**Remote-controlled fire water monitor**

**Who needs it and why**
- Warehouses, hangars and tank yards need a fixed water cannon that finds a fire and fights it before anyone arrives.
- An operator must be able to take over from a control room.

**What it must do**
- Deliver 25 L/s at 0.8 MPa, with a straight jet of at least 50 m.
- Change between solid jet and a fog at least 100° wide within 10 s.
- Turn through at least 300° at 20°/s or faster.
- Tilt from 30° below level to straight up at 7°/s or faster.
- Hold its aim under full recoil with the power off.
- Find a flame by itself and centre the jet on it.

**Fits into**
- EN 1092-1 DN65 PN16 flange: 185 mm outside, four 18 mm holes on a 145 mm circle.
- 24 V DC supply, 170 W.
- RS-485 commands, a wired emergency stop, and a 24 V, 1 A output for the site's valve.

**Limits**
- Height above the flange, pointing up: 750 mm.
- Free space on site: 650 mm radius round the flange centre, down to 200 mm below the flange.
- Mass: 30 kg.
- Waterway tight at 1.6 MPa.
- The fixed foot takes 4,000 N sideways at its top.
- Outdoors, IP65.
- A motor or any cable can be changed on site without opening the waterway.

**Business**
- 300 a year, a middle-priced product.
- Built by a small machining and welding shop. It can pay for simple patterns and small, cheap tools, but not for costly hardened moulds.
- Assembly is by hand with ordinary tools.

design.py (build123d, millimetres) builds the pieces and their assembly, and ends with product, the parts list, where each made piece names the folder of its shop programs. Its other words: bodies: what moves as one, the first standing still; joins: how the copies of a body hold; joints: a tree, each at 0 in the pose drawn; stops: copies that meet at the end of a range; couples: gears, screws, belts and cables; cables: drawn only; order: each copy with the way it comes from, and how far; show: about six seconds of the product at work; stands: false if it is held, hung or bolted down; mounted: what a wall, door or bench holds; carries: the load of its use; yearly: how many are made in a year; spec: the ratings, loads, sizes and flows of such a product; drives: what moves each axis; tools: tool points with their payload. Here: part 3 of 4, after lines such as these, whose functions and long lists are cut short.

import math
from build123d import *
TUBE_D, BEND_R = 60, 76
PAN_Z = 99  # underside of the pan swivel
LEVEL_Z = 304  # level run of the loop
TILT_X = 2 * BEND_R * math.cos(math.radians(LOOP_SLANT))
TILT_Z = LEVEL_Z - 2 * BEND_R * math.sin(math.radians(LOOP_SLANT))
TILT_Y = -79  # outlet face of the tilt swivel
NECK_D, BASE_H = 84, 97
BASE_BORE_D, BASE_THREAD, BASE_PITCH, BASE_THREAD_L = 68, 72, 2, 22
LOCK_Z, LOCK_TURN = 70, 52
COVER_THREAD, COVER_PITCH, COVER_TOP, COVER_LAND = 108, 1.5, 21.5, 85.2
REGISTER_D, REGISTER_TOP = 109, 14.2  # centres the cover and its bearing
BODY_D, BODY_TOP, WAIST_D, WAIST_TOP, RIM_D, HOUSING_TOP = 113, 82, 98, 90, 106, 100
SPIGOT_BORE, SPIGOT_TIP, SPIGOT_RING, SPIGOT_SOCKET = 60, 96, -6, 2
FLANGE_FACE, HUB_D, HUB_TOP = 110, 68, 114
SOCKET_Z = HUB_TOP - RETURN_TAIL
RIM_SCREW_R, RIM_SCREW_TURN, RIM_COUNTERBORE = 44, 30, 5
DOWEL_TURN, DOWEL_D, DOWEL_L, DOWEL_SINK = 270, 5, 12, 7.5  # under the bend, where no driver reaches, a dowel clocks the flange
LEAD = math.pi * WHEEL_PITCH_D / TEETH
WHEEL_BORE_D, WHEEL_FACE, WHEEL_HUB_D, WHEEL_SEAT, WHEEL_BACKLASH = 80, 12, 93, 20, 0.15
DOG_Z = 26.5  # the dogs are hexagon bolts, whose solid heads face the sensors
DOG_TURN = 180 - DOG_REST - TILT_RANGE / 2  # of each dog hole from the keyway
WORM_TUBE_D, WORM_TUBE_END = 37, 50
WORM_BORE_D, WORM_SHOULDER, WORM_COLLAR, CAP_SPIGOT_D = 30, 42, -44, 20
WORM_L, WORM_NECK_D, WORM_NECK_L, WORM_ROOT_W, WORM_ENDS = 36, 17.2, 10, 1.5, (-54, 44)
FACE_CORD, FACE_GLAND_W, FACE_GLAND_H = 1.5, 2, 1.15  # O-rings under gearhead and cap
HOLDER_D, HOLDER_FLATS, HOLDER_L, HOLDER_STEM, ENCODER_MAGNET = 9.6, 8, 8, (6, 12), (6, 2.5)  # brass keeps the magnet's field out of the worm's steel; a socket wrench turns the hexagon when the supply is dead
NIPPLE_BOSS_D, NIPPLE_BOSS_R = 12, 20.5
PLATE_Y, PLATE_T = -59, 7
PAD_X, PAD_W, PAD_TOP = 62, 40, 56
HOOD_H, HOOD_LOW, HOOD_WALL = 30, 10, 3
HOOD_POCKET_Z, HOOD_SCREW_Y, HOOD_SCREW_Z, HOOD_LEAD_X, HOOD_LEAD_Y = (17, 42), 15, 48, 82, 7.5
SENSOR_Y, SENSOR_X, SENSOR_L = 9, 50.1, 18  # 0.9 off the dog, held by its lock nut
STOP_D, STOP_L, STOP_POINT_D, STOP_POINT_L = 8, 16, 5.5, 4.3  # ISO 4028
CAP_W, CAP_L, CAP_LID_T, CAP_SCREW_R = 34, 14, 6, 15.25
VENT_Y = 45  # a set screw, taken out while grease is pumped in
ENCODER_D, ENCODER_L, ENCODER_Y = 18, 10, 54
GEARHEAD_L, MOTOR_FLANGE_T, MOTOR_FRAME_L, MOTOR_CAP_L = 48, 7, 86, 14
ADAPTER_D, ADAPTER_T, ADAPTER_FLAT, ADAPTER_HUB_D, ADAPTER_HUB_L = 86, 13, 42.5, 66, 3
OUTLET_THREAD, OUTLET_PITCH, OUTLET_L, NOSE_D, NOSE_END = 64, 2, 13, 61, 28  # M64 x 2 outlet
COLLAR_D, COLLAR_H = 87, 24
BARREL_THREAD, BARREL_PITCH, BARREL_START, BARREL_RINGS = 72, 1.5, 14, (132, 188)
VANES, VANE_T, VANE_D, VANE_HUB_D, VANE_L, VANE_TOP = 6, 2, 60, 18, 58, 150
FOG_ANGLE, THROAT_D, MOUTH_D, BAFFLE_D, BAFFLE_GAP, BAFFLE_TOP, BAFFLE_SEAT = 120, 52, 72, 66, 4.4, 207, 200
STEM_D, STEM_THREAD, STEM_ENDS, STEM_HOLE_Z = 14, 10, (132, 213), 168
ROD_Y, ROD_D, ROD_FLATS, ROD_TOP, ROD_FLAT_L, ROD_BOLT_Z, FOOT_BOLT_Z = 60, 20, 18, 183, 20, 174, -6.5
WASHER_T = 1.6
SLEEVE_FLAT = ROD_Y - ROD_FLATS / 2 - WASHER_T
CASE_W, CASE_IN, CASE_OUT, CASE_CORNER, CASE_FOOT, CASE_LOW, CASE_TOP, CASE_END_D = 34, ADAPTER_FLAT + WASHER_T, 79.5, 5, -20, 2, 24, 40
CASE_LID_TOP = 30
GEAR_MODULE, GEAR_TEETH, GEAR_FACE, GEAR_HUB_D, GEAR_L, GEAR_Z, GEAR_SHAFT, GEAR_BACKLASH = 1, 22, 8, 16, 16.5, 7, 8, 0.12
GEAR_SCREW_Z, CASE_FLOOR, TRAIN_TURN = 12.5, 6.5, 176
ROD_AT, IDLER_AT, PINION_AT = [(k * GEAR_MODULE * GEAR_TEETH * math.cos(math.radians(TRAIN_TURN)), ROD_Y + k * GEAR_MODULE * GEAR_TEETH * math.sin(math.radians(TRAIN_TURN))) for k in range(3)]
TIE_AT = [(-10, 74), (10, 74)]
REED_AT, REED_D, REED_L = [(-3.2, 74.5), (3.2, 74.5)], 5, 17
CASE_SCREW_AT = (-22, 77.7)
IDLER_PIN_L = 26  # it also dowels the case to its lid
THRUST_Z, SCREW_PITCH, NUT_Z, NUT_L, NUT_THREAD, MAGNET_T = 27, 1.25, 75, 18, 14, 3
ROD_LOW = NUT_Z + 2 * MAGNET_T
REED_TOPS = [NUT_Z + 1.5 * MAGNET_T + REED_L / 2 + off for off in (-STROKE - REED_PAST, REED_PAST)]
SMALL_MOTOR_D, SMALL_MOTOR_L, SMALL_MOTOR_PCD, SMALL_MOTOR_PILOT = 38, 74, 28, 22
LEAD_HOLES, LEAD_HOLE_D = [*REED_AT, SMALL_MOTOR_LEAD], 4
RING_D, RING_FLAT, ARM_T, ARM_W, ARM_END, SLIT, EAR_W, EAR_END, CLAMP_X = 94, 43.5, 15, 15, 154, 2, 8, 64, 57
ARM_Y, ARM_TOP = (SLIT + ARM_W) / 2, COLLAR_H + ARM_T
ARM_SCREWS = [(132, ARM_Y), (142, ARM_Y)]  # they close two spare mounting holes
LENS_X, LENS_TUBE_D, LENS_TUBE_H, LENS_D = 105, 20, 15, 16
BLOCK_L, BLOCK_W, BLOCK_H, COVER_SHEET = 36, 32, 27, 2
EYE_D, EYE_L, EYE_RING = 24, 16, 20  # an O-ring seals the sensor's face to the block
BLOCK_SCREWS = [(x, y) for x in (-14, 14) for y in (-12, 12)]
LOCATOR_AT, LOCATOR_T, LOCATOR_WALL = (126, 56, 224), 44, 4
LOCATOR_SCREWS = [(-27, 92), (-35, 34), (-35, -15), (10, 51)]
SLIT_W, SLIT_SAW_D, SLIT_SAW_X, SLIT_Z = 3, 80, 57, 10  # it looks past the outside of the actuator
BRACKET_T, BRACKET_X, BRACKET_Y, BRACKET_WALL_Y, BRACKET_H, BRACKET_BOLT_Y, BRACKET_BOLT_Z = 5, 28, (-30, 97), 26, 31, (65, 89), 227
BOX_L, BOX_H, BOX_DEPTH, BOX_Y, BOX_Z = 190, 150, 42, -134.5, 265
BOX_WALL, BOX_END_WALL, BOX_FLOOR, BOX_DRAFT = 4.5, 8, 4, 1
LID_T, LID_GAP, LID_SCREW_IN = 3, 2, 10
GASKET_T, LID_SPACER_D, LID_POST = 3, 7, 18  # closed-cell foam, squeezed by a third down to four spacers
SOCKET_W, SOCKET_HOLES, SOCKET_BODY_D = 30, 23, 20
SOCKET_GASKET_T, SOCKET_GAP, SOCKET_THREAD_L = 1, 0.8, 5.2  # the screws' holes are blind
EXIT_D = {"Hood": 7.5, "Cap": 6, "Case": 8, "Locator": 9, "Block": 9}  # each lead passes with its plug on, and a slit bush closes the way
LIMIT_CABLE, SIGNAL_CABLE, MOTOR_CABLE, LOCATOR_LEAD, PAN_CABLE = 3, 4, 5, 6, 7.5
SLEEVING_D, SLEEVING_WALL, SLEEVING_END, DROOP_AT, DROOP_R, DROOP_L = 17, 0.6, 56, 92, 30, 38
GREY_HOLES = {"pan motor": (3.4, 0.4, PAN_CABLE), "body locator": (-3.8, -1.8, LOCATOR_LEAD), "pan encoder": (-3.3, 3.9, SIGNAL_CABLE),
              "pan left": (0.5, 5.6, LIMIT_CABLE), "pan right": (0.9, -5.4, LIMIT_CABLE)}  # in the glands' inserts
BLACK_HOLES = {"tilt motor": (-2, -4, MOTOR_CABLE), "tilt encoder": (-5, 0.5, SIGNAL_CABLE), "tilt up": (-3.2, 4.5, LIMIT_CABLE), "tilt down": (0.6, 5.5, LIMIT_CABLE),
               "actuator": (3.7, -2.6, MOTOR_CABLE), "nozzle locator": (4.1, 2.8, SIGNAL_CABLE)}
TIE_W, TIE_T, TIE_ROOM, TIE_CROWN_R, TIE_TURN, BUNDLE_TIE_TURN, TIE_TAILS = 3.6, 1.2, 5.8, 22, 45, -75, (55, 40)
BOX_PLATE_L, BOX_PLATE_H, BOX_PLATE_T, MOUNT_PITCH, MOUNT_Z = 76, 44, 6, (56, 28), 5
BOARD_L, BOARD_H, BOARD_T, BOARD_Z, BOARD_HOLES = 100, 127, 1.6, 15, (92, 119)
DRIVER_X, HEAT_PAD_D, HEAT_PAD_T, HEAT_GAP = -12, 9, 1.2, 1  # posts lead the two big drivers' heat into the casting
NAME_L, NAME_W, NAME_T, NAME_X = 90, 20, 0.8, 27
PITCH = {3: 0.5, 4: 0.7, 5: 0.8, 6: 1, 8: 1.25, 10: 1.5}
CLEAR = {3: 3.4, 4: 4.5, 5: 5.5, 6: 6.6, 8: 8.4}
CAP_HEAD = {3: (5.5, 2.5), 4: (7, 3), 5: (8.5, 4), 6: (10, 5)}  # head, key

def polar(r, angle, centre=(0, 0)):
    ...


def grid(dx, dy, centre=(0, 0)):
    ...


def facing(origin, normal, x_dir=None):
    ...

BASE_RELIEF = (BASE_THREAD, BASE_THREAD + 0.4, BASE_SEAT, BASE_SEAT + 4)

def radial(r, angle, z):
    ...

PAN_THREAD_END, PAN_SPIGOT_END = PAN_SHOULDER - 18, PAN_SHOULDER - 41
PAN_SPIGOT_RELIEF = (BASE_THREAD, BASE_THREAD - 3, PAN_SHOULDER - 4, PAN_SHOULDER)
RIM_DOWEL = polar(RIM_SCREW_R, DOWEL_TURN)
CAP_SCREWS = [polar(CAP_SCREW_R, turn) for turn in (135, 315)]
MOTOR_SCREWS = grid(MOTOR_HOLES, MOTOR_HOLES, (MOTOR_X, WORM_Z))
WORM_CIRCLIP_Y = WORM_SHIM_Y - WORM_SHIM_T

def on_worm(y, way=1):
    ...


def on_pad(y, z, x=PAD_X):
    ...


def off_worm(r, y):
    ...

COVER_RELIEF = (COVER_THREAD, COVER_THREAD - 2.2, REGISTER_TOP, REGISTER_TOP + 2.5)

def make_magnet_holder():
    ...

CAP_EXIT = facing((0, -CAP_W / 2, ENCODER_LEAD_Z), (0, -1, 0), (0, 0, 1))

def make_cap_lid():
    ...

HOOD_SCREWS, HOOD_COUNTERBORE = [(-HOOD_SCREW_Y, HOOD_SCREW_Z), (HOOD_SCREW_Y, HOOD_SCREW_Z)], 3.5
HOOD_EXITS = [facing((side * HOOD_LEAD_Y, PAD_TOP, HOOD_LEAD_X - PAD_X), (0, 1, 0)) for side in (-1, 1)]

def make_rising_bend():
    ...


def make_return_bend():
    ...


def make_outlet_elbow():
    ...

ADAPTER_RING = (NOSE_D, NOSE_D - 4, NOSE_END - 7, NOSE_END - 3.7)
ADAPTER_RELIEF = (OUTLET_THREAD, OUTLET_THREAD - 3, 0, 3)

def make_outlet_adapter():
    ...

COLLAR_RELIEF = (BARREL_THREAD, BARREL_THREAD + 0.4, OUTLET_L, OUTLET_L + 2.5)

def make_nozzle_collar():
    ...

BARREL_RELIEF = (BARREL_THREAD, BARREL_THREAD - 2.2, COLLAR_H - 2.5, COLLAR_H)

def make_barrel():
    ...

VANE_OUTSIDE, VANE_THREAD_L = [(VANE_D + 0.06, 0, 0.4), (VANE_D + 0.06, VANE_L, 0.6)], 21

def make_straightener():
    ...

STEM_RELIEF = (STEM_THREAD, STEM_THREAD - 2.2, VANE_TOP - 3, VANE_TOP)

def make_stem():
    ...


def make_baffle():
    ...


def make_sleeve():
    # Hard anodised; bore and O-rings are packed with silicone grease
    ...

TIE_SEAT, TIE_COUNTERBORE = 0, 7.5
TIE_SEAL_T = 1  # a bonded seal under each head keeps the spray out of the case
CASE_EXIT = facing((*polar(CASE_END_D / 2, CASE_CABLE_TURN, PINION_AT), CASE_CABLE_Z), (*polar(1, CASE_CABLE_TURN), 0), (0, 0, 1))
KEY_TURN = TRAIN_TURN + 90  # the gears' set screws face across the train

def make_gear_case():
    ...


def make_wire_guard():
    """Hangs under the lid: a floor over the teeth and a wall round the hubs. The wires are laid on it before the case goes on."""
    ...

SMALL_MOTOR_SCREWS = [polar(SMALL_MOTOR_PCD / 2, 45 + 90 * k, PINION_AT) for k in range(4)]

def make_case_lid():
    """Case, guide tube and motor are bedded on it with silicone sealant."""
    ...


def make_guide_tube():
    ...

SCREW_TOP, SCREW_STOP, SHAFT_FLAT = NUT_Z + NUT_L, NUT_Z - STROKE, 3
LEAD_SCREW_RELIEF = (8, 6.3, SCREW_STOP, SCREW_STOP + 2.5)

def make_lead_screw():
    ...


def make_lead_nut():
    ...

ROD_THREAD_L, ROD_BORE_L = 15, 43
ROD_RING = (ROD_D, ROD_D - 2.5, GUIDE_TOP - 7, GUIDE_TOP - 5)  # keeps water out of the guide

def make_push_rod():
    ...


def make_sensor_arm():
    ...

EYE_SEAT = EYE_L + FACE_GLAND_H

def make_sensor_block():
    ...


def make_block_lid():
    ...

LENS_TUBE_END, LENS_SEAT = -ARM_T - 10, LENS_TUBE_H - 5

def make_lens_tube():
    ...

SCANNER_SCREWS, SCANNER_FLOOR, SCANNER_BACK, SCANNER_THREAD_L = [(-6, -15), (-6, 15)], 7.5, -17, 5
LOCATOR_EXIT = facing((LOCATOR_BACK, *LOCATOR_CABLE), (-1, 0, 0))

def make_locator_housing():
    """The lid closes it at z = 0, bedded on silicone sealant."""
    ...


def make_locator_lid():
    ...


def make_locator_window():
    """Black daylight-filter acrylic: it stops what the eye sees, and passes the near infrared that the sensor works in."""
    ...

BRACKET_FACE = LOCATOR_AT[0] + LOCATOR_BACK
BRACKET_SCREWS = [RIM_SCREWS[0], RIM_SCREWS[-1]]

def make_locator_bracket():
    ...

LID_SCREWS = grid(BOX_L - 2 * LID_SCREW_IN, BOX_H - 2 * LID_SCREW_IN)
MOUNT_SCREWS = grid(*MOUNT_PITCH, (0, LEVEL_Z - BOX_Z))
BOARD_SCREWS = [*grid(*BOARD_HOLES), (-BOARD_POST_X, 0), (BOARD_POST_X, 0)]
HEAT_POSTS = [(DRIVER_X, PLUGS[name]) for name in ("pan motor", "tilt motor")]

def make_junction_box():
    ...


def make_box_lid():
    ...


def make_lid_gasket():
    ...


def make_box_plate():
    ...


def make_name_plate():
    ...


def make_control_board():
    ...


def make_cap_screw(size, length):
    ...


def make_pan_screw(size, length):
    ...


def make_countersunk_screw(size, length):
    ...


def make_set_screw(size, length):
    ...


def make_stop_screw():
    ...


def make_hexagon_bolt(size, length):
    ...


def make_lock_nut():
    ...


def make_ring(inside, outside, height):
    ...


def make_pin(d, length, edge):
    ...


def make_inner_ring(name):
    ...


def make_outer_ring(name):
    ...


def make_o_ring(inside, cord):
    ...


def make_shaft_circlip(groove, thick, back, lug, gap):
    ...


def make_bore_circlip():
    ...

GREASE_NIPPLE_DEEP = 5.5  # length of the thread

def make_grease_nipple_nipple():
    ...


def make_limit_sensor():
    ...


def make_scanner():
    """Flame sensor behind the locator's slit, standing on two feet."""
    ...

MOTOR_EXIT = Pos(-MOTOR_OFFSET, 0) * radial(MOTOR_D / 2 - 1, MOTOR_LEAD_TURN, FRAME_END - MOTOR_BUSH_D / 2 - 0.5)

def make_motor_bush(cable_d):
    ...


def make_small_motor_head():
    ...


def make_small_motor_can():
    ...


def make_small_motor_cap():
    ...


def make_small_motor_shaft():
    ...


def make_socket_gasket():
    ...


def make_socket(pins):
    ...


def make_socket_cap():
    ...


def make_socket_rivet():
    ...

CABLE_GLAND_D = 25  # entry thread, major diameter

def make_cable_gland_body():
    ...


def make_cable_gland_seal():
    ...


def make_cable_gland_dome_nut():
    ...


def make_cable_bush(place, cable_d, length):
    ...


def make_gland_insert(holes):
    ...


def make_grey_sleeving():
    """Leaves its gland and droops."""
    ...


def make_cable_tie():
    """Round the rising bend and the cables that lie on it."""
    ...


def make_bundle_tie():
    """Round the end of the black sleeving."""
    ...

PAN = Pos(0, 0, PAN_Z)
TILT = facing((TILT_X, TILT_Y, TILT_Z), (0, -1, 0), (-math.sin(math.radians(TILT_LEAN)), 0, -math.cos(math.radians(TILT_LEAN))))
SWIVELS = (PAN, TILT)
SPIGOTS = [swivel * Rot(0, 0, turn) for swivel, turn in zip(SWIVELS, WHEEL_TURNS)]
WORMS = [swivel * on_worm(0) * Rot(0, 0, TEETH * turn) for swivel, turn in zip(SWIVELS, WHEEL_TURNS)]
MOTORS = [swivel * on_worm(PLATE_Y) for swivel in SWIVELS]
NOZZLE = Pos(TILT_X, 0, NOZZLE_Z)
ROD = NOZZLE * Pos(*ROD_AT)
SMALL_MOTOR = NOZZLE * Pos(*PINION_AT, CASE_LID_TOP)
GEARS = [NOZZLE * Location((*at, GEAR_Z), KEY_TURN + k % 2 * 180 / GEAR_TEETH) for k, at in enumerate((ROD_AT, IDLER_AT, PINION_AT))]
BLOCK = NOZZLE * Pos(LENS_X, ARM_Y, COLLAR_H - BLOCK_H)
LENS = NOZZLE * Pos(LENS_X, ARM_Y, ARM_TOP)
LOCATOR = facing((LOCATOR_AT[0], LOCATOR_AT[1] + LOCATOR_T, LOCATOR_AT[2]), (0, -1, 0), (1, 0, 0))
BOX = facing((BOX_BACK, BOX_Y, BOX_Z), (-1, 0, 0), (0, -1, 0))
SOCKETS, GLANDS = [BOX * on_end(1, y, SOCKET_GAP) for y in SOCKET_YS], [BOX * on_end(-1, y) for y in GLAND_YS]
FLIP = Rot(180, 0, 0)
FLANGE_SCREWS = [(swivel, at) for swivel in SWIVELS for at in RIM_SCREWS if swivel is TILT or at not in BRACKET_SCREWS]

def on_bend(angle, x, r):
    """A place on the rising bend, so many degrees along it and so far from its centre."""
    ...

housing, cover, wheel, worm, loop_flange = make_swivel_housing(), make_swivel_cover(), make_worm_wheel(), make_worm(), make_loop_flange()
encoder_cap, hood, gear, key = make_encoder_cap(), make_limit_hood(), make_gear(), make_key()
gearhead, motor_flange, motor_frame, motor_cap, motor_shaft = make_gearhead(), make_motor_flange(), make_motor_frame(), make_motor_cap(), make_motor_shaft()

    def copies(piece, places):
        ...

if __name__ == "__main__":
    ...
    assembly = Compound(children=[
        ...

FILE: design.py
        *copies(make_bore_circlip(), [s * on_worm(WORM_CIRCLIP_Y, -1) for s in SWIVELS]),  # Worm circlip
        *copies(make_o_ring(WORM_BORE_D, FACE_CORD), [s * on_worm(PLATE_Y + FACE_GLAND_H / 2) for s in SWIVELS]),  # Gearhead O-ring
        *copies(make_magnet_holder(), [w * Pos(0, 0, WORM_ENDS[1]) for w in WORMS]),  # Magnet holder
        *copies(make_pin(*ENCODER_MAGNET, 0.2), [w * Pos(0, 0, WORM_ENDS[1] + HOLDER_L - ENCODER_MAGNET[1]) for w in WORMS]),  # Encoder magnet
        *copies(make_o_ring(CAP_SPIGOT_D, FACE_CORD), [s * on_worm(WORM_TUBE_END - FACE_GLAND_H / 2) for s in SWIVELS]),  # Cap O-ring
        *copies(encoder_cap, [s * on_worm(WORM_TUBE_END) for s in SWIVELS]),  # Encoder cap
        *copies(make_pin(ENCODER_D, ENCODER_L, 0.5), [s * on_worm(ENCODER_Y) for s in SWIVELS]),  # Encoder
        *copies(make_cap_lid(), [s * on_worm(WORM_TUBE_END + CAP_L) for s in SWIVELS]),  # Cap lid
        *copies(make_pan_screw(3, 25), [s * on_worm(WORM_TUBE_END + CAP_L + CAP_LID_T) * Pos(*at) for s in SWIVELS for at in CAP_SCREWS]),  # Cap screw
        *copies(make_set_screw(4, 6), [s * off_worm(WORM_TUBE_D / 2, VENT_Y) for s in SWIVELS]),  # Cap set screw
        *copies(make_grease_nipple_nipple(), [s * off_worm(NIPPLE_BOSS_R, 0) for s in SWIVELS]),  # Grease nipple
        *copies(make_stop_screw(), [s * on_pad(0, DOG_Z, WHEEL_HUB_D / 2 + 1 + STOP_L) for s in SWIVELS]),  # Stop screw
        *copies(make_limit_sensor(), [s * on_pad(side * SENSOR_Y, DOG_Z, SENSOR_X) for s in SWIVELS for side in (-1, 1)]),  # Limit sensor
        *copies(hood, [s * on_pad(0, 0) for s in SWIVELS]),  # Limit hood
        *copies(make_cap_screw(3, 35), [s * on_pad(y, z, PAD_X + HOOD_H - HOOD_COUNTERBORE) for s in SWIVELS for y, z in HOOD_SCREWS]),  # Hood screw
        MOTORS[0] * gearhead,  # Pan gearhead-1
        MOTORS[0] * motor_flange,  # Pan motor flange-1
        MOTORS[0] * motor_frame,  # Pan motor frame-1
        MOTORS[0] * motor_cap,  # Pan motor cap-1
        MOTORS[0] * MOTOR_EXIT * make_motor_bush(PAN_CABLE),  # Pan motor bush-1
        WORMS[0] * Pos(0, 0, PLATE_Y) * motor_shaft,  # Pan motor shaft-1
        MOTORS[1] * gearhead,  # Tilt gearhead-1
        MOTORS[1] * motor_flange,  # Tilt motor flange-1
        MOTORS[1] * motor_frame,  # Tilt motor frame-1
        MOTORS[1] * motor_cap,  # Tilt motor cap-1
        MOTORS[1] * MOTOR_EXIT * make_motor_bush(MOTOR_CABLE),  # Tilt motor bush-1
        WORMS[1] * Pos(0, 0, PLATE_Y) * motor_shaft,  # Tilt motor shaft-1
        *copies(make_pan_screw(5, 60), [s * facing((x, PLATE_Y - GEARHEAD_L - MOTOR_FLANGE_T, z), (0, -1, 0)) for s in SWIVELS for x, z in MOTOR_SCREWS]),  # Motor screw
        *copies(make_pin(DOWEL_D, DOWEL_L, 0.5), [s * Pos(*RIM_DOWEL, HOUSING_TOP - DOWEL_SINK + 0.5) for s in SWIVELS]),  # Flange dowel
        *copies(loop_flange, SWIVELS),  # Loop flange
        *copies(make_cap_screw(5, 16), [s * Pos(*at, FLANGE_FACE - RIM_COUNTERBORE) for s, at in FLANGE_SCREWS]),  # Flange screw
        facing((0, 0, PAN_Z + SOCKET_Z), (0, 0, 1), (0, -1, 0)) * make_rising_bend(),  # Rising bend-1
        facing((0, TILT_Y - SOCKET_Z, LEVEL_Z), (0, -1, 0), (TILT_X, 0, TILT_Z - LEVEL_Z)) * make_return_bend(),  # Return bend-1
        facing((TILT_X, TILT_Y - SPIGOT_SOCKET, TILT_Z), (0, 1, 0), (0, 0, 1)) * make_outlet_elbow(),  # Outlet elbow-1
        NOZZLE * make_outlet_adapter(),  # Outlet adapter-1
        NOZZLE * Pos(0, 0, sum(ADAPTER_RING[2:]) / 2) * make_o_ring(57, 2.5),  # Outlet O-ring-1
        NOZZLE * make_nozzle_collar(),  # Nozzle collar-1
        NOZZLE * make_barrel(),  # Barrel-1
        NOZZLE * Pos(0, 0, VANE_TOP - VANE_L) * make_straightener(),  # Straightener-1
        NOZZLE * make_stem(),  # Stem-1
        NOZZLE * make_baffle(),  # Baffle-1
        NOZZLE * Pos(0, 0, BAFFLE_SEAT) * make_lock_nut(),  # Baffle nut-1
        *copies(make_o_ring(71.5, 3), [NOZZLE * Pos(0, 0, z) for z in BARREL_RINGS]),  # Sleeve O-ring
        NOZZLE * make_sleeve(),  # Sleeve-1
        NOZZLE * make_gear_case(),  # Gear case-1
        NOZZLE * make_case_lid(),  # Case lid-1
        NOZZLE * make_guide_tube(),  # Guide tube-1
        *copies(gear, GEARS),  # Gear
        *copies(make_set_screw(4, 5), [g * radial(SHAFT_FLAT + 5, 0, GEAR_SCREW_Z) for g in GEARS[::2]]),  # Gear set screw
        NOZZLE * Pos(*IDLER_AT, CASE_LOW) * make_pin(GEAR_SHAFT, IDLER_PIN_L, 0.8),  # Idler pin-1
        NOZZLE * make_wire_guard(),  # Wire guard-1
        ROD * Rot(0, 0, KEY_TURN) * make_lead_screw(),  # Lead screw-1
        ROD * Pos(0, 0, THRUST_Z) * make_inner_ring("608"),  # Thrust bearing inner-1
        ROD * Pos(0, 0, THRUST_Z) * make_outer_ring("608"),  # Thrust bearing outer-1
        ROD * Pos(0, 0, THRUST_Z - 0.8) * make_shaft_circlip(7.6, 0.8, 1.5, 3.2, 1.8),  # Screw circlip-1
        ROD * make_lead_nut(),  # Lead nut-1
        ROD * Pos(0, 0, NUT_Z + MAGNET_T) * make_ring(NUT_THREAD + 0.1, ROD_D - 1, MAGNET_T),  # Ring magnet-1
        ROD * Pos(0, 0, SCREW_TOP) * make_ring(4.3, 9, 0.8),  # Stop washer-1
        ROD * Pos(0, 0, SCREW_TOP + 0.8) * make_cap_screw(4, 8),  # Stop washer screw-1
        ROD * make_push_rod(),  # Push rod-1
        ROD * Pos(0, 0, sum(ROD_RING[2:]) / 2) * make_o_ring(ROD_RING[1], 1.5),  # Rod O-ring-1
        *copies(make_ring(3, LEAD_HOLE_D + 0.2, CASE_LID_TOP - CASE_TOP), [NOZZLE * Pos(x, y, CASE_TOP) for x, y in LEAD_HOLES]),  # Lead sleeve
        NOZZLE * CASE_EXIT * Pos(0, 0, -6.2) * make_ring(MOTOR_CABLE, MOTOR_CABLE + 2, 2.5),  # Cable stop-1
        *copies(make_pin(REED_D, REED_L, 0.3), [NOZZLE * Pos(x, y, top - REED_L) for (x, y), top in zip(REED_AT, REED_TOPS)]),  # Reed switch
        SMALL_MOTOR * make_small_motor_head(),  # Pattern motor head-1
        SMALL_MOTOR * make_small_motor_can(),  # Pattern motor can-1
        SMALL_MOTOR * make_small_motor_cap(),  # Pattern motor cap-1
        SMALL_MOTOR * Rot(0, 0, KEY_TURN) * make_small_motor_shaft(),  # Pattern motor shaft-1
        *copies(make_countersunk_screw(3, 10), [NOZZLE * Pos(x, y, CASE_TOP) * FLIP for x, y in SMALL_MOTOR_SCREWS]),  # Pattern motor screw
        *copies(make_ring(CLEAR[4], CAP_HEAD[4][0], TIE_SEAL_T), [NOZZLE * Pos(x, y, TIE_SEAT) * FLIP for x, y in TIE_AT]),  # Tie seal
        *copies(make_cap_screw(4, 40), [NOZZLE * Pos(x, y, TIE_SEAT - TIE_SEAL_T) * FLIP for x, y in TIE_AT]),  # Tie screw
        NOZZLE * Pos(*CASE_SCREW_AT, CASE_LID_TOP) * make_cap_screw(3, 12),  # Case screw-1
        *copies(make_ring(8.4, 16, WASHER_T), [NOZZLE * radial(y, 90, z) for y, z in ((ADAPTER_FLAT, FOOT_BOLT_Z), (SLEEVE_FLAT, ROD_BOLT_Z), (ROD_Y + ROD_FLATS / 2, ROD_BOLT_Z))]),  # Actuator washer
        NOZZLE * radial(CASE_OUT, 90, FOOT_BOLT_Z) * make_hexagon_bolt(8, 45),  # Foot bolt-1
        NOZZLE * radial(ROD_Y + ROD_FLATS / 2 + WASHER_T, 90, ROD_BOLT_Z) * make_hexagon_bolt(8, 30),  # Rod bolt-1
        NOZZLE * make_sensor_arm(),  # Sensor arm-1
        NOZZLE * facing((CLAMP_X, -SLIT / 2 - EAR_W, COLLAR_H + ARM_T / 2), (0, -1, 0)) * make_cap_screw(5, 20),  # Clamp screw-1
        *copies(make_pan_screw(3, 6), [NOZZLE * Pos(x, y, ARM_TOP) for x, y in ARM_SCREWS]),  # Arm screw
        BLOCK * make_sensor_block(),  # Sensor block-1
        BLOCK * Pos(0, 0, EYE_L + FACE_GLAND_H / 2) * make_o_ring(EYE_RING, FACE_CORD),  # Sensor O-ring-1
        BLOCK * make_pin(EYE_D, EYE_L, 0.5),  # Nozzle flame sensor-1
        BLOCK * Pos(0, 0, -COVER_SHEET) * make_block_lid(),  # Block lid-1
        *copies(make_pan_screw(3, 8), [BLOCK * Pos(x, y, -COVER_SHEET) * FLIP for x, y in BLOCK_SCREWS]),  # Block screw
        LENS * make_lens_tube(),  # Lens tube-1
        LENS * Pos(0, 0, LENS_SEAT) * make_pin(LENS_D, 3, 0.2),  # Lens-1
        *copies(make_ring(5.3, 9.5, RIM_COUNTERBORE), [PAN * Pos(x, y, FLANGE_FACE - RIM_COUNTERBORE) for x, y in BRACKET_SCREWS]),  # Bracket spacer
        PAN * Pos(0, 0, FLANGE_FACE) * make_locator_bracket(),  # Locator bracket-1
        *copies(make_cap_screw(5, 25), [PAN * Pos(x, y, FLANGE_FACE + BRACKET_T) for x, y in BRACKET_SCREWS]),  # Bracket screw
        LOCATOR * make_locator_housing(),  # Locator housing-1
        LOCATOR * Pos(0, 0, SLIT_Z) * make_locator_window(),  # Locator window-1
        LOCATOR * Pos(0, 0, LOCATOR_T - SCANNER_FLOOR) * FLIP * make_scanner(),  # Body flame sensor-1
        *copies(make_pan_screw(3, 8), [LOCATOR * Pos(x, y, LOCATOR_T - SCANNER_FLOOR - 4) * FLIP for x, y in SCANNER_SCREWS]),  # Sensor screw
        LOCATOR * Pos(0, 0, -COVER_SHEET) * make_locator_lid(),  # Locator lid-1
        *copies(make_pan_screw(3, 8), [LOCATOR * Pos(x, y, -COVER_SHEET) * FLIP for x, y in LOCATOR_SCREWS]),  # Locator lid screw
        *copies(make_cap_screw(5, 12), [facing((BRACKET_FACE - BRACKET_T, y, BRACKET_BOLT_Z), (-1, 0, 0)) for y in BRACKET_BOLT_Y]),  # Locator screw
        BOX * Pos(0, LEVEL_Z - BOX_Z, -BOX_PLATE_T) * make_box_plate(),  # Box plate-1
        BOX * make_junction_box(),  # Junction box-1
        *copies(make_ring(6.7, 11, 1), [BOX * Pos(x, y, MOUNT_Z) for x, y in MOUNT_SCREWS]),  # Sealing washer
        *copies(make_cap_screw(6, 12), [BOX * Pos(x, y, MOUNT_Z + 1) for x, y in MOUNT_SCREWS]),  # Box screw
        *copies(make_pin(HEAT_PAD_D, HEAT_PAD_T, 0.1), [BOX * Pos(x, y, BOARD_Z - (HEAT_GAP + HEAT_PAD_T) / 2) for x, y in HEAT_POSTS]),  # Heat pad
        BOX * Pos(0, 0, BOARD_Z) * make_control_board(),  # Control board-1
        *copies(make_pan_screw(3, 8), [BOX * Pos(x, y, BOARD_Z + BOARD_T) for x, y in BOARD_SCREWS]),  # Board screw
        *copies(make_socket_gasket(), [s * Pos(0, 0, -(SOCKET_GAP + SOCKET_GASKET_T) / 2) for s in SOCKETS]),  # Socket gasket
        SOCKETS[0] * make_socket(2),  # Socket-1
        SOCKETS[1] * make_socket(3),  # Bus socket-1
        SOCKETS[2] * make_socket(4),  # Stop socket-1
        *copies(make_socket_cap(), SOCKETS),  # Socket cap
        *copies(make_socket_rivet(), SOCKETS),  # Socket rivet
        *copies(make_pan_screw(3, 8), [s * Pos(x, y, 3) for s in SOCKETS for x, y in grid(SOCKET_HOLES, SOCKET_HOLES)]),  # Socket screw
        *copies(make_cable_gland_body(), GLANDS),  # Gland body
        *copies(make_cable_gland_seal(), GLANDS),  # Gland seal
        *copies(make_cable_gland_dome_nut(), GLANDS),  # Gland nut
        GLANDS[0] * make_grey_sleeving(),  # Grey sleeving-1
        GLANDS[1] * make_ring(SLEEVING_D - 2 * SLEEVING_WALL, SLEEVING_D, SLEEVING_END),  # Black sleeving-1
        GLANDS[0] * make_gland_insert(GREY_HOLES),  # Grey insert-1
        GLANDS[1] * make_gland_insert(BLACK_HOLES),  # Black insert-1
        *copies(make_cable_bush("Hood", LIMIT_CABLE, PAD_TOP - HOOD_POCKET_Z[1]), [s * on_pad(0, 0) * hole for s in SWIVELS for hole in HOOD_EXITS]),  # Hood bush

        *copies(make_cable_bush("Cap", SIGNAL_CABLE, 6), [s * on_worm(WORM_TUBE_END) * CAP_EXIT for s in SWIVELS]),  # Cap bush
        NOZZLE * CASE_EXIT * make_cable_bush("Case", MOTOR_CABLE, 3),  # Case bush-1
        LOCATOR * LOCATOR_EXIT * make_cable_bush("Locator", LOCATOR_LEAD, 6),  # Locator bush-1
        BLOCK * Pos(0, 0, -COVER_SHEET) * FLIP * make_cable_bush("Block", SIGNAL_CABLE, COVER_SHEET),  # Block bush-1
        Pos(*on_bend(TIE_TURN, 0, BEND_R)) * Rot(TIE_TURN, 0, 0) * make_cable_tie(),  # Cable tie-1
        GLANDS[1] * Pos(0, 0, SLEEVING_END - TIE_W) * Rot(0, 0, BUNDLE_TIE_TURN) * make_bundle_tie(),  # Bundle tie-1
        BOX * Pos(0, 0, BOX_DEPTH + (LID_GAP - GASKET_T) / 2) * make_lid_gasket(),  # Lid gasket-1
        *copies(make_ring(4.3, LID_SPACER_D, LID_GAP), [BOX * Pos(x, y, BOX_DEPTH) for x, y in LID_SCREWS]),  # Lid spacer
        BOX * Pos(0, 0, BOX_DEPTH + LID_GAP) * make_box_lid(),  # Box lid-1
        *copies(make_pan_screw(4, 12), [BOX * Pos(x, y, BOX_DEPTH + LID_GAP + LID_T) for x, y in LID_SCREWS]),  # Lid screw
        BOX * Pos(NAME_X, BOX_H / 2, BOX_DEPTH) * Rot(-90 - BOX_DRAFT, 0, 0) * Pos(0, BOX_DEPTH / 2 - 2, 0) * make_name_plate(),  # Name plate-1
    ])


# ================================================================ product
def spot(place, x=0, y=0, z=0):
    return [round(v, 3) for v in (place * Pos(x, y, z)).position]


def way(place, x=0, y=0, z=1):
    return [round(v, 5) for v in (place * Pos(x, y, z)).position - place.position]


def many(name, first, last=None):
    return [f"{name}-{k}" for k in (range(first, last + 1) if last else range(1, first + 1))]


def thread(male, d, pitch, z1, z2, x=0, y=0):
    return {"male": male, "d": d, "pitch": pitch, "from": [x, y, z1], "to": [x, y, z2]}


def made(name, material, finish, *threads):
    return {name: {"folder": name.lower().replace(" ", "_"), "material": material, "finish": finish, **({"threads": list(threads)} if threads else {})}}


def bought(name, sold_as, material="stainless steel 304", finish="stainless steel", **more):
    return {name: {"bought": sold_as, "material": material, "finish": finish, **more}}


def bearing(place, sold_as, material, grams):
    return {**bought(f"{place} bearing inner", sold_as, material, "steel", grams=0.4 * grams), **bought(f"{place} bearing outer", sold_as, material, "steel", grams=0.6 * grams)}


def gearmotor(axis, sold_as):
    return {**bought(f"{axis} gearhead", sold_as, "aluminium and steel", "#26282b paint", grams=520),
            **bought(f"{axis} motor flange", sold_as, "aluminium", "#9a9da0 paint", grams=80),
            **bought(f"{axis} motor frame", sold_as, "steel", "#2e3136 paint", grams=900),
            **bought(f"{axis} motor cap", sold_as, "aluminium", "#a4a9ac paint", grams=70),
            **bought(f"{axis} motor bush", sold_as, "rubber NBR", "black rubber", grams=0.5),
            **bought(f"{axis} motor shaft", sold_as, "steel C45", "steel", grams=30)}


STAINLESS, ALLOY, EXTRUDED, SHEET = "stainless steel 304", "aluminium 6061-T6", "aluminium 6063-T6", "aluminium 5052-H32"
POLISHED, SATIN, BLACK, GREY = "polished stainless steel", "stainless steel", "#141518 anodised aluminium", "#c9cdd0 paint"
NBR = dict(material="rubber NBR", finish="black rubber")
PATTERN_MOTOR = "planetary gear motor 38 mm, 24 V 1 A, 240 rpm, 0.5 N m, IP65, closed back, leads through its face"
SOCKET_CAP = "screw cap M22 x 1 for a 20 mm circular connector, with cord, IP67"
GLAND = "cable gland M25 x 1.5, cable 9 to 17 mm, nylon, IP68"

PIECES = {
    **made("Base", ALLOY, "#9c1418 anodised aluminium", thread(False, BASE_THREAD, BASE_PITCH, BASE_RELIEF[3], BASE_H)),
    **made("Pan spigot", STAINLESS, SATIN, thread(True, BASE_THREAD, BASE_PITCH, PAN_THREAD_END, PAN_SPIGOT_RELIEF[2])),
    **made("Tilt spigot", STAINLESS, SATIN),
    **made("Swivel housing", STAINLESS, "#8b8882 blasted stainless steel", thread(False, COVER_THREAD, COVER_PITCH, REGISTER_TOP + 0.3, COVER_TOP)),
    **made("Swivel cover", STAINLESS, SATIN, thread(True, COVER_THREAD, COVER_PITCH, COVER_RELIEF[3], COVER_TOP)),
    **made("Worm wheel", "phosphor bronze", "bronze"),
    **made("Worm", "stainless steel 420", "steel"),
    **made("Magnet holder", "brass C360", "brass"),
    **made("Encoder cap", ALLOY, BLACK),
    **made("Cap lid", SHEET, BLACK),
    **made("Limit hood", ALLOY, BLACK),
    **made("Loop flange", STAINLESS, SATIN),
    **made("Rising bend", STAINLESS, POLISHED),
    **made("Return bend", STAINLESS, POLISHED),
    **made("Outlet elbow", STAINLESS, POLISHED),
    **made("Outlet adapter", STAINLESS, POLISHED, thread(True, OUTLET_THREAD, OUTLET_PITCH, ADAPTER_RELIEF[3], OUTLET_L)),
    **made("Nozzle collar", ALLOY, BLACK, thread(False, OUTLET_THREAD, OUTLET_PITCH, 0, OUTLET_L), thread(False, BARREL_THREAD, BARREL_PITCH, COLLAR_RELIEF[3], COLLAR_H)),
    **made("Barrel", ALLOY, "#e06a10 anodised aluminium", thread(True, BARREL_THREAD, BARREL_PITCH, BARREL_START, BARREL_RELIEF[2])),
    **made("Straightener", EXTRUDED, "aluminium", thread(False, STEM_THREAD, PITCH[STEM_THREAD], VANE_L - VANE_THREAD_L, VANE_L)),
    **made("Stem", STAINLESS, SATIN, thread(True, STEM_THREAD, PITCH[STEM_THREAD], STEM_ENDS[0], STEM_RELIEF[2]), thread(True, STEM_THREAD, PITCH[STEM_THREAD], BAFFLE_SEAT - 3, STEM_ENDS[1])),
    **made("Baffle", ALLOY, BLACK),
    **made("Sleeve", ALLOY, BLACK),
    **made("Gear case", ALLOY, BLACK),
    **made("Case lid", ALLOY, BLACK),
    **made("Guide tube", ALLOY, BLACK),
    **made("Wire guard", "PA12", "white plastic"),
    **made("Gear", "brass C360", "brass"),
    **made("Lead screw", STAINLESS, SATIN, thread(True, 8, SCREW_PITCH, LEAD_SCREW_RELIEF[3], SCREW_TOP)),
    **made("Lead nut", "brass C360", "brass", thread(False, 8, SCREW_PITCH, NUT_Z, SCREW_TOP), thread(True, NUT_THREAD, 1, ROD_LOW, SCREW_TOP)),
    **made("Push rod", ALLOY, BLACK, thread(False, NUT_THREAD, 1, ROD_LOW, ROD_LOW + ROD_THREAD_L)),
    **made("Sensor arm", ALLOY, BLACK),
    **made("Sensor block", ALLOY, BLACK, thread(False, 10, 1, EYE_SEAT, BLOCK_H)),
    **made("Block lid", SHEET, BLACK),
    **made("Lens tube", ALLOY, BLACK, thread(True, 10, 1, LENS_TUBE_END, -ARM_T + 2)),
    **made("Locator bracket", SHEET, BLACK),
    **made("Locator housing", ALLOY, BLACK),
    **made("Locator lid", SHEET, BLACK),
    **made("Locator window", "acrylic", "#1c1418 plastic"),
    **made("Box plate", STAINLESS, SATIN),
    **made("Junction box", "aluminium A356", GREY),
    **made("Box lid", SHEET, GREY),
    **made("Lid gasket", "foam", "grey rubber"),
    **made("Name plate", SHEET, "aluminium"),
    **made("Control board", "FR4", "green"),
    **gearmotor("Pan", "DC gear motor 70 mm, 24 V 40 W, 9:1 spur gearbox, 200 rpm, 1.55 N m, IP65"),
    **gearmotor("Tilt", "DC gear motor 70 mm, 24 V 40 W, 25:1 spur gearbox, 72 rpm, 3.9 N m, IP65"),
    **bought("Pattern motor head", PATTERN_MOTOR, "zinc", "aluminium", grams=40, threads=[thread(False, 3, PITCH[3], 0, 6, *polar(SMALL_MOTOR_PCD / 2, 45 + 90 * k)) for k in range(4)]),
    **bought("Pattern motor can", PATTERN_MOTOR, "steel", "black paint", grams=240),
    **bought("Pattern motor cap", PATTERN_MOTOR, "zinc", "aluminium", grams=15),
    **bought("Pattern motor shaft", PATTERN_MOTOR, "steel C45", "steel", grams=10),
    **bearing("Cover", "sealed stainless ball bearing 61816-2RS, 80 x 100 x 10, C0 15 kN", "stainless steel 420", 150),
    **bearing("Housing", "sealed stainless ball bearing 61814-2RS, 70 x 90 x 10, C0 13 kN", "stainless steel 420", 130),
    **bearing("Far", "stainless angular contact ball bearing 7200 B, 10 x 30 x 9, C0 2.6 kN", "stainless steel 420", 30),
    **bearing("Near", "stainless angular contact ball bearing 71903 AC, 17 x 30 x 7, C0 1.6 kN", "stainless steel 420", 17),
    **bearing("Thrust", "sealed stainless ball bearing 608-2RS, 8 x 22 x 7, C0 1.4 kN", "stainless steel 420", 12),
    **bought("Worm shim", "shim ring DIN 988 22 x 30 x 0.5, A2", grams=1.3),
    **bought("Cup seal", "rotary U-cup seal 65 x 75 x 7, nitrile, 25 bar", grams=7, **NBR),
    **bought("Dust wiper", "wiper ring 84 x 93 x 4.5, nitrile", grams=6, **NBR),
    **bought("Base O-ring", "ORING 64x2.5", **NBR),
    **bought("Flange O-ring", "ORING 75x2.5", **NBR),
    **bought("Outlet O-ring", "ORING 57x2.5", **NBR),
    **bought("Rod O-ring", "ORING 17.5x1.5", **NBR),
    **bought("Sleeve O-ring", "ORING 71.5x3", **NBR),
    **bought("Gearhead O-ring", "ORING 30x1.5", **NBR),
    **bought("Cap O-ring", "ORING 20x1.5", **NBR),
    **bought("Sensor O-ring", "ORING 20x1.5", **NBR),
    **bought("Wheel key", "parallel key DIN6885 A 6 x 6 x 20, steel C45", "steel C45", "bright steel", grams=5.3),
    **bought("Wheel circlip", "shaft circlip DIN 471 80 x 2.5, groove 76.5 x 2.65", "stainless spring steel 301", grams=28, flexible=True),
    **bought("Worm circlip", "bore circlip DIN 472 30 x 1.2, groove 31.4 x 1.3", "stainless spring steel 301", grams=2, flexible=True),
    **bought("Screw circlip", "shaft circlip DIN 471 8 x 0.8, groove 7.6 x 0.9", "stainless spring steel 301", grams=0.2, flexible=True),
    **bought("Grease nipple", "grease nipple M6, DIN 71412 A, straight", "brass", "brass", grams=3.1, threads=[thread(True, 6, PITCH[6], -GREASE_NIPPLE_DEEP, 0)]),
    **bought("Encoder magnet", "diametrically magnetised disc magnet 6 x 2.5, NdFeB N35", "NdFeB", "nickel", grams=0.5),
    **bought("Encoder", "potted Hall rotary encoder 18 x 10, 5 V, 2 channels, IP67", "epoxy", "black plastic", grams=5),
    **bought("Limit sensor", "inductive proximity sensor M5 x 18, 24 V, NPN, 1.5 mm, IP67, with lock nut", grams=4, threads=[thread(True, 5, 0.5, 0, PAD_X - SENSOR_X)]),
    **bought("Reed switch", "potted reed switch 5 x 17, 24 V 0.1 A, closes at 2.5 mT", "epoxy", "black plastic", grams=1),
    **bought("Ring magnet", "hard ferrite ring magnet 19 x 14 x 3, axial, 0.38 T", "ferrite", "#2a2a2c paint", grams=1.9),
    **bought("Nozzle flame sensor", "potted near-infrared flame sensor 24 x 16, 0.8 to 1.1 um, 24 V 0.3 W, IP67", "epoxy", "black plastic", grams=15),
    **bought("Body flame sensor", "potted wide-angle near-infrared flame sensor, 0.8 to 1.1 um, 24 V 0.3 W, IP67", "epoxy", "black plastic", grams=22),
    **bought("Lens", "infrared filter glass 16 x 3", "glass", "clear", grams=1.5),
    **{name: entry for socket, pins in (("Socket", 2), ("Bus socket", 3), ("Stop socket", 4))
       for name, entry in bought(socket, f"sealed circular connector 20 mm, square flange, keyed, {pins} pins, 250 V 10 A, IP67", "zinc", "#3a3a3e paint", grams=35, threads=[thread(True, 22, 1, 6, 15)]).items()},
    **bought("Socket cap", SOCKET_CAP, "PA6", "black plastic", grams=6, threads=[thread(False, 22, 1, 6, 15)]),
    **bought("Socket rivet", SOCKET_CAP, "aluminium", "aluminium", grams=0.3),
    **bought("Gland body", GLAND, "PA6", "light grey plastic", grams=10, threads=[thread(True, CABLE_GLAND_D, 1.5, 1, -9)]),
    **bought("Gland seal", GLAND, grams=3, **NBR),
    **bought("Gland nut", GLAND, "PA6", "light grey plastic", grams=6),
    **bought("Grey sleeving", "PVC harness sleeving 17 x 0.6", "PVC", "#7d8088 plastic", grams=6),
    **bought("Black sleeving", "PVC harness sleeving 17 x 0.6, black", "PVC", "black plastic", grams=6),
    **bought("Grey insert", "slit multi-hole gland insert 16 x 18, five holes, EPDM", "rubber EPDM", "black rubber", grams=2.2),
    **bought("Black insert", "slit multi-hole gland insert 16 x 18, six holes, EPDM", "rubber EPDM", "black rubber", grams=2.6),
    **bought("Heat pad", "silicone thermal pad 9 x 1.2, 3 W/mK", "silicone", "grey rubber", grams=0.2),
    **{name: entry for place, d in (("Hood", LIMIT_CABLE), ("Cap", SIGNAL_CABLE), ("Case", MOTOR_CABLE), ("Locator", LOCATOR_LEAD), ("Block", SIGNAL_CABLE))
       for name, entry in bought(f"{place} bush", f"slit cable grommet for {d} mm cable in a {EXIT_D[place]} mm hole, EPDM", "rubber EPDM", "black rubber", grams=0.2).items()},
    **bought("Cable tie", "nylon strap tie 3.6 wide, 300 long, UV grade, 180 N", "PA6", "white plastic", grams=1.4, flexible=True),
    **bought("Bundle tie", "nylon strap tie 3.6 wide, 120 long, UV grade, 180 N", "PA6", "white plastic", grams=0.6, flexible=True),
    **bought("Bracket spacer", "spacer ring 5.3 x 9.5 x 5, A2", grams=1.9),
    **bought("Lid spacer", "spacer ring 4.3 x 7 x 2, A2", grams=0.4),
    **bought("Socket gasket", "flat nitrile gasket, 1 mm, for a 30 mm square connector flange", grams=0.6, **NBR),
    **bought("Lead sleeve", "silicone sleeve 3 x 4.2 x 6", "silicone", "white rubber", grams=0.05),
    **bought("Cable stop", "nylon strap tie 2.5 wide, 100 long, 80 N", "PA6", "white plastic", grams=0.1, flexible=True),
    **bought("Sealing washer", "bonded seal M6, 6.7 x 11 x 1, nitrile, 400 bar", grams=0.4),
    **bought("Tie seal", "bonded seal M4, 4.5 x 7 x 1, nitrile, 400 bar", grams=0.15),
    **bought("Stop screw", "dog-point set screw ISO 4028 M8 x 16, 45H, zinc flake", "alloy steel 42CrMo4", "zinc steel", grams=4.3, threads=[thread(True, STOP_D, PITCH[STOP_D], STOP_POINT_L - STOP_L, 0)]),
    **bought("Limit dog", "ISO4017 M5x6", "alloy steel 42CrMo4", "blackened steel"),  # class 10.9
    **bought("Idler pin", f"ISO2338 8x{IDLER_PIN_L}"),
    **bought("Flange dowel", f"ISO2338 {DOWEL_D}x{DOWEL_L}"),
    **bought("Baffle nut", "ISO7040 M10"),
    **{name: entry for screw, size in {
        "Lock screw": "ISO4026 M6x8", "Cap screw": "ISO7045 M3x25", "Cap set screw": "ISO4026 M4x6", "Gear set screw": "ISO4026 M4x5",
        "Hood screw": "ISO4762 M3x35", "Flange screw": "ISO4762 M5x16", "Stop washer screw": "ISO4762 M4x8", "Tie screw": "ISO4762 M4x40",
        "Case screw": "ISO4762 M3x12", "Clamp screw": "ISO4762 M5x20", "Bracket screw": "ISO4762 M5x25", "Locator screw": "ISO4762 M5x12", "Box screw": "ISO4762 M6x12",
        "Motor screw": "ISO7045 M5x60", "Arm screw": "ISO7045 M3x6", "Block screw": "ISO7045 M3x8", "Sensor screw": "ISO7045 M3x8", "Locator lid screw": "ISO7045 M3x8",
        "Board screw": "ISO7045 M3x8", "Socket screw": "ISO7045 M3x8", "Lid screw": "ISO7045 M4x12", "Pattern motor screw": "ISO10642 M3x10",
        "Foot bolt": "ISO4017 M8x45", "Rod bolt": "ISO4017 M8x30", "Stop washer": "ISO7089 M4", "Actuator washer": "ISO7089 M8"}.items() for name, entry in bought(screw, size).items()},
}

X, Y, Z = [1, 0, 0], [0, 1, 0], [0, 0, 1]
NX, NY, NZ = [-1, 0, 0], [0, -1, 0], [0, 0, -1]
MOTOR_PARTS = ("gearhead", "motor flange", "motor frame", "motor cap", "motor bush")
PATTERN_MOTOR_PARTS = [f"Pattern motor {part}-1" for part in ("head", "can", "cap")]


def each(n, *names):
    return [f"{name}-{n}" for name in names]


def share(name, per_swivel, n):
    return many(name, per_swivel * (n - 1) + 1, per_swivel * n)


def swivel_pieces(n, axis):
    return [*each(n, "Swivel housing", "Swivel cover", "Dust wiper", "Cover bearing outer", "Housing bearing outer", "Cup seal", "Flange O-ring", "Flange dowel", "Loop flange"),
            *each(n, "Far bearing outer", "Near bearing outer", "Worm shim", "Worm circlip", "Gearhead O-ring", "Grease nipple", "Stop screw", "Limit hood"),
            *each(n, "Encoder cap", "Cap O-ring", "Encoder", "Cap lid", "Cap bush", "Cap set screw"),
            *share("Cap screw", 2, n), *share("Limit sensor", 2, n), *share("Hood screw", 2, n), *share("Hood bush", 2, n), *share("Motor screw", 4, n),
            *[f"{axis} {part}-1" for part in MOTOR_PARTS]]


ON_SPIGOT = ("Worm wheel", "Wheel key", "Wheel circlip", "Cover bearing inner", "Housing bearing inner")
SOCKET_COPIES = each(1, "Socket", "Bus socket", "Stop socket")
BODIES = {
    "base": each(1, "Base", "Pan spigot", "Base O-ring", "Lock screw", "Limit dog", *ON_SPIGOT),
    "turret": [*swivel_pieces(1, "Pan"), *swivel_pieces(2, "Tilt"), *many("Flange screw", len(FLANGE_SCREWS)), *many("Bracket screw", 2), *many("Bracket spacer", 2),
               *each(1, "Rising bend", "Return bend", "Box plate", "Junction box", "Control board", "Lid gasket", "Box lid", "Name plate", "Grey sleeving", "Black sleeving"),
               *each(1, "Grey insert", "Black insert", "Cable tie", "Bundle tie"), *SOCKET_COPIES,
               *each(1, "Locator bracket", "Locator housing", "Locator window", "Body flame sensor", "Locator lid", "Locator bush"),
               *[copy for name, count in {"Sealing washer": 4, "Box screw": 4, "Board screw": 6, "Heat pad": 2, "Socket gasket": 3, "Lid spacer": 4, "Socket cap": 3, "Socket rivet": 3, "Socket screw": 12,
                                          "Gland body": 2, "Gland seal": 2, "Gland nut": 2, "Lid screw": 4, "Sensor screw": 2, "Locator lid screw": 4, "Locator screw": 2}.items() for copy in many(name, count)]],
    "nozzle": [*each(2, *ON_SPIGOT), *many("Limit dog", 2, 3), *PATTERN_MOTOR_PARTS,
               *each(1, "Tilt spigot", "Outlet elbow", "Outlet adapter", "Outlet O-ring", "Nozzle collar", "Barrel", "Straightener", "Stem", "Baffle", "Baffle nut"),
               *each(1, "Gear case", "Case lid", "Guide tube", "Wire guard", "Idler pin", "Thrust bearing outer", "Case screw", "Actuator washer", "Foot bolt", "Case bush", "Cable stop"),
               *each(1, "Sensor arm", "Clamp screw", "Sensor block", "Sensor O-ring", "Nozzle flame sensor", "Block lid", "Block bush", "Lens tube", "Lens"),
               *[copy for name, count in {"Sleeve O-ring": 2, "Reed switch": 2, "Lead sleeve": 3, "Pattern motor screw": 4, "Tie seal": 2, "Tie screw": 2, "Arm screw": 2, "Block screw": 4}.items() for copy in many(name, count)]],
    "sleeve": [*each(1, "Sleeve", "Push rod", "Lead nut", "Ring magnet", "Rod O-ring", "Rod bolt"), *many("Actuator washer", 2, 3)],
    **{f"{axis.lower()} worm": [*each(n, "Worm", "Far bearing inner", "Near bearing inner", "Magnet holder", "Encoder magnet"), f"{axis} motor shaft-1"] for n, axis in ((1, "Pan"), (2, "Tilt"))},
    "lead screw": each(1, "Lead screw", "Gear", "Gear set screw", "Thrust bearing inner", "Screw circlip", "Stop washer", "Stop washer screw"),
    "idler": ["Gear-2"],
    "pinion": ["Gear-3", "Gear set screw-2", "Pattern motor shaft-1"],
}

JOINS = [
    # TIG welds, purged and polished
    *[[a, b, "weld"] for a, b in (("Loop flange-1", "Rising bend-1"), ("Rising bend-1", "Return bend-1"), ("Return bend-1", "Loop flange-2"), ("Box plate-1", "Rising bend-1"),
                                    ("Tilt spigot-1", "Outlet elbow-1"), ("Outlet elbow-1", "Outlet adapter-1"))],
    *[[f"{a}-{n}", f"{b}-{n}", kind] for n in (1, 2) for a, b, kind in (("Dust wiper", "Swivel cover", "press"), ("Near bearing inner", "Worm", "press"),
                                                                       ("Magnet holder", "Worm", "glue"), ("Encoder magnet", "Magnet holder", "glue"), ("Encoder", "Encoder cap", "glue"),
                                                                       ("Flange dowel", "Swivel housing", "press"))],
    *[[f"{place} bearing inner-{n}", f"{axis} spigot-1", "press"] for n, axis in ((1, "Pan"), (2, "Tilt")) for place in ("Cover", "Housing")],
    *[[pad, "Junction box-1", "glue"] for pad in many("Heat pad", 2)],  # self-adhesive
    *[[bush, f"Limit hood-{n}", "press"] for n in (1, 2) for bush in share("Hood bush", 2, n)],
    *[[f"{a}-1", f"{b}-1", kind] for a, b, kind in (("Straightener", "Barrel", "press"), ("Idler pin", "Gear case", "press"), ("Thrust bearing inner", "Lead screw", "press"), ("Sensor arm", "Barrel", "clamp"),
                                                   ("Lens", "Lens tube", "glue"), ("Locator window", "Locator housing", "glue"), ("Name plate", "Junction box", "glue"),
                                                   ("Locator bush", "Locator housing", "press"), ("Block bush", "Block lid", "press"))],
    # Silicone sealant
    *[[f"{a}-1", f"{b}-1", "glue"] for a, b in (("Locator lid", "Locator housing"), ("Wire guard", "Case lid"), ("Case bush", "Gear case"))],
    *[[copy, "Case lid-1", "glue"] for copy in each(1, "Gear case", "Guide tube", "Pattern motor head")],
    *[[sleeve, "Case lid-1", "press"] for sleeve in many("Lead sleeve", 3)],
    # Thread locker, where a thread carries torque or draws nothing tight; the clamping screws have it too
    *[[screw, f"Swivel housing-{n}", "glue"] for n in (1, 2) for screw in each(n, "Swivel cover", "Cap set screw", "Stop screw")],
    *[[f"Limit dog-{k}", f"Worm wheel-{n}", "glue"] for k, n in ((1, 1), (2, 2), (3, 2))],
    *[[f"{a}-1", f"{b}-1", "glue"] for a, b in (("Pan spigot", "Base"), ("Stem", "Straightener"), ("Barrel", "Nozzle collar"), ("Lead nut", "Push rod"), ("Stop washer screw", "Lead screw"), ("Lens tube", "Sensor block"))],
    *[[reed, "Guide tube-1", "glue"] for reed in many("Reed switch", 2)],
    # Each dome nut squeezes its seal onto a sleeving, and that onto the insert round the cables; slackened, it lets any one lead out
    *[join for n, colour in ((1, "Grey"), (2, "Black")) for join in ([f"{colour} sleeving-1", f"Gland seal-{n}", "press"], [f"{colour} insert-1", f"{colour} sleeving-1", "press"])],
    ["Cable tie-1", "Rising bend-1", "tie"],
    ["Bundle tie-1", "Black sleeving-1", "tie"],
]


def hinge(name, on, moves, place, axis, **more):
    return {"name": name, "type": "hinge", "on": on, "moves": moves, "at": spot(place), "axis": axis, **more}


def put(copies, side=None, travel=None, **more):
    return {"put": [copies] if isinstance(copies, str) else copies, **({"from": side, "travel": travel} if side else {}), **more}


def group(name, *steps):
    return {"group": name, "steps": list(steps)}


def build_swivel(n, axis, dogs):
    swivel, spigot, tag = SWIVELS[n - 1], SPIGOTS[n - 1], axis.lower()
    top, pad, outside, motor_end, cap_end = way(swivel), way(swivel, 1, 0, 0), way(swivel, -1, 0, 0), way(swivel, 0, -1, 0), way(swivel, 0, 1, 0)
    return [
        group(f"{tag} cover", put(f"Swivel cover-{n}"), put(f"Dust wiper-{n}", way(swivel, 0, 0, -1), 10)),
        put(f"@{tag} cover", top, 100),
        put(each(n, "Cover bearing inner", "Cover bearing outer"), top, 90),
        put(f"Wheel key-{n}", way(spigot, 1, 0, 0), 12),
        group(f"{tag} wheel", put(f"Worm wheel-{n}"), *[put(f"Limit dog-{k}", way(spigot, *polar(1, side * DOG_TURN), 0), 12) for k, side in dogs]),
        put(f"@{tag} wheel", top, 80),
        put(f"Wheel circlip-{n}", top, 50),
        put(each(n, "Housing bearing inner", "Housing bearing outer"), top, 35),
        group(f"{tag} housing", put(f"Swivel housing-{n}"), put(f"Flange dowel-{n}", top, 10), put(each(n, "Far bearing inner", "Far bearing outer"), motor_end, 110)),
        put(f"@{tag} housing", top, 90),
        group(f"{tag} worm", put(f"Worm-{n}"), put(f"Magnet holder-{n}", cap_end, 15), put(f"Encoder magnet-{n}", cap_end, 6)),
        put(f"@{tag} worm", motor_end, 115, lead=round(LEAD, 4), at=spot(WORMS[n - 1])),
        put(each(n, "Near bearing inner", "Near bearing outer"), motor_end, 20),
        put(f"Worm shim-{n}", motor_end, 12),
        put(f"Worm circlip-{n}", motor_end, 12),
        put(f"Gearhead O-ring-{n}", motor_end, 5),
        put([f"{axis} {part}-1" for part in (*MOTOR_PARTS, "motor shaft")], motor_end, 40),
        put(share("Motor screw", 4, n), motor_end, 65),
        put(f"Cap O-ring-{n}", cap_end, 5),
        group(f"{tag} encoder", put(f"Encoder cap-{n}"), put(each(n, "Encoder", "Cap bush"), cap_end, 14)),
        put(f"@{tag} encoder", cap_end, 15),
        put(f"Cap lid-{n}", cap_end, 5),
        put(share("Cap screw", 2, n), cap_end, 28),
        put(each(n, "Cap set screw", "Grease nipple"), outside, 12),
        put([f"Stop screw-{n}", *share("Limit sensor", 2, n)], pad, 18),
        put(f"Limit hood-{n}", pad, 15),
        put(share("Hood screw", 2, n), pad, 40),
        put(share("Hood bush", 2, n), top, 18),
        put(f"Cup seal-{n}", top, 20),
        put(f"Flange O-ring-{n}", top, 8),
    ]


def flange_screws(swivel):
    return put([f"Flange screw-{k + 1}" for k, (on, _) in enumerate(FLANGE_SCREWS) if on is swivel], way(swivel), 23)


ORDER = [
    group("loop", put("Loop flange-1"), put("Rising bend-1", Z, 12), put("Return bend-1", NY, 12), put("Loop flange-2", Y, 12), put("Box plate-1", NX, 10)),
    group("tilt unit", put("Tilt spigot-1"), put("Outlet elbow-1", Y, 12), put("Outlet adapter-1", Z, 8), *build_swivel(2, "Tilt", ((2, 1), (3, -1)))),
    put("Base-1"),
    group("pan spigot", put("Pan spigot-1"), put("Base O-ring-1", NZ, 10)),
    put("@pan spigot", Z, 45),
    put("Lock screw-1", [*polar(1, LOCK_TURN), 0], 12),
    *build_swivel(1, "Pan", ((1, 1),)),
    put("@loop", Z, 15),
    flange_screws(PAN),
    group("locator", put("Locator housing-1"), put("Locator bush-1", NX, 10), put("Locator window-1", Y, 35), put("Body flame sensor-1", Y, 42), put(many("Sensor screw", 2), Y, 40),
          put("Locator lid-1", Y, 5), put(many("Locator lid screw", 4), Y, 10), put("Locator bracket-1", NX, 10), put(many("Locator screw", 2), NX, 14)),
    put(many("Bracket spacer", 2), Z, 8),
    put("@locator", X, 20),
    put(many("Bracket screw", 2), Z, 28),
    put("@tilt unit", path=[[0, 10, 0], [0, 0, 250]]),
    flange_screws(TILT),
    group("nozzle", put("Barrel-1"), put("Straightener-1", NZ, 140), put("Stem-1", Z, 70), put("Baffle-1", Z, 35), put("Baffle nut-1", Z, 16), put("Nozzle collar-1", NZ, 14),
          put("Sensor arm-1", Z, 190), put("Clamp screw-1", NY, 24), put("Sleeve O-ring-1", Z, 85), put("Sleeve O-ring-2", Z, 30), put("Sleeve-1", Z, 92)),
    put("Outlet O-ring-1", Z, 10),
    put("@nozzle", Z, 32),
    group("eye", put("Sensor block-1"), put("Sensor O-ring-1", NZ, 22), put("Nozzle flame sensor-1", NZ, 24), put("Block lid-1", NZ, 5), put(many("Block screw", 4), NZ, 10), put("Block bush-1", NZ, 6)),
    group("lens", put("Lens tube-1"), put("Lens-1", Z, 8)),
    put("@lens", Z, 28),
    put("@eye", NZ, 13),
    put(many("Arm screw", 2), Z, 8),
    group("screw and rod", put("Lead screw-1"), put(each(1, "Thrust bearing inner", "Thrust bearing outer"), NZ, 30), put("Screw circlip-1", NZ, 24), put("Lead nut-1", Z, 20),
          put("Stop washer-1", Z, 5), put("Stop washer screw-1", Z, 10), put("Ring magnet-1", Z, 24), put("Push rod-1", Z, 20), put("Rod O-ring-1", Z, 68)),
    group("guide", put("Guide tube-1"), put(many("Reed switch", 2), NZ, 55)),
    group("gear case", put("Gear case-1"), put("Idler pin-1", Z, 25), put("Gear-2", Z, 20), put("Case bush-1", Z, 12), put("Cable stop-1", in_place="tied")),
    group("actuator", put("Case lid-1"), put(many("Lead sleeve", 3), Z, 8), put([*PATTERN_MOTOR_PARTS, "Pattern motor shaft-1"], Z, 25), put(many("Pattern motor screw", 4), NZ, 20), put("@screw and rod", Z, 28), put("Wire guard-1", NZ, 20),
          put(["Gear-1", "Gear-3"], NZ, 20), put(many("Gear set screw", 2), way(GEARS[0], 1, 0, 0), 12), put("@guide", Z, 160), put("@gear case", NZ, 20),
          put(many("Tie seal", 2), NZ, 25), put(many("Tie screw", 2), NZ, 65), put("Case screw-1", Z, 14)),
    put(many("Actuator washer", 2), Y, 12),
    put("@actuator", Y, 15),
    put("Actuator washer-3", Y, 5),
    put(["Foot bolt-1", "Rod bolt-1"], Y, 48),
    group("box", put("Junction box-1"), put("Name plate-1", Z, 5), put(many("Socket gasket", 3), NY, 4), put(SOCKET_COPIES, NY, 15), put(many("Socket screw", 12), NY, 10), put([*many("Socket cap", 3), *many("Socket rivet", 3)], NY, 12),
          put([*many("Gland body", 2), *many("Gland seal", 2), *many("Gland nut", 2)], Y, 12), put(["Grey sleeving-1", "Black sleeving-1"], Y, 32),
          put(["Grey insert-1", "Black insert-1"], NY, 38)),
    put("@box", NX, 60),
    put(many("Sealing washer", 4), NX, 42),
    put(many("Box screw", 4), NX, 52),
    put(many("Heat pad", 2), NX, 32),
    put("Control board-1", NX, 32),
    put(many("Board screw", 6), NX, 36),
    put("Lid gasket-1", NX, 5),
    put(many("Lid spacer", 4), NX, 5),
    put("Box lid-1", NX, 5),
    put(many("Lid screw", 4), NX, 14),
    put(["Cable tie-1", "Bundle tie-1"], in_place="tied"),
]

PLUG_Z = BOARD_Z + BOARD_T + 4
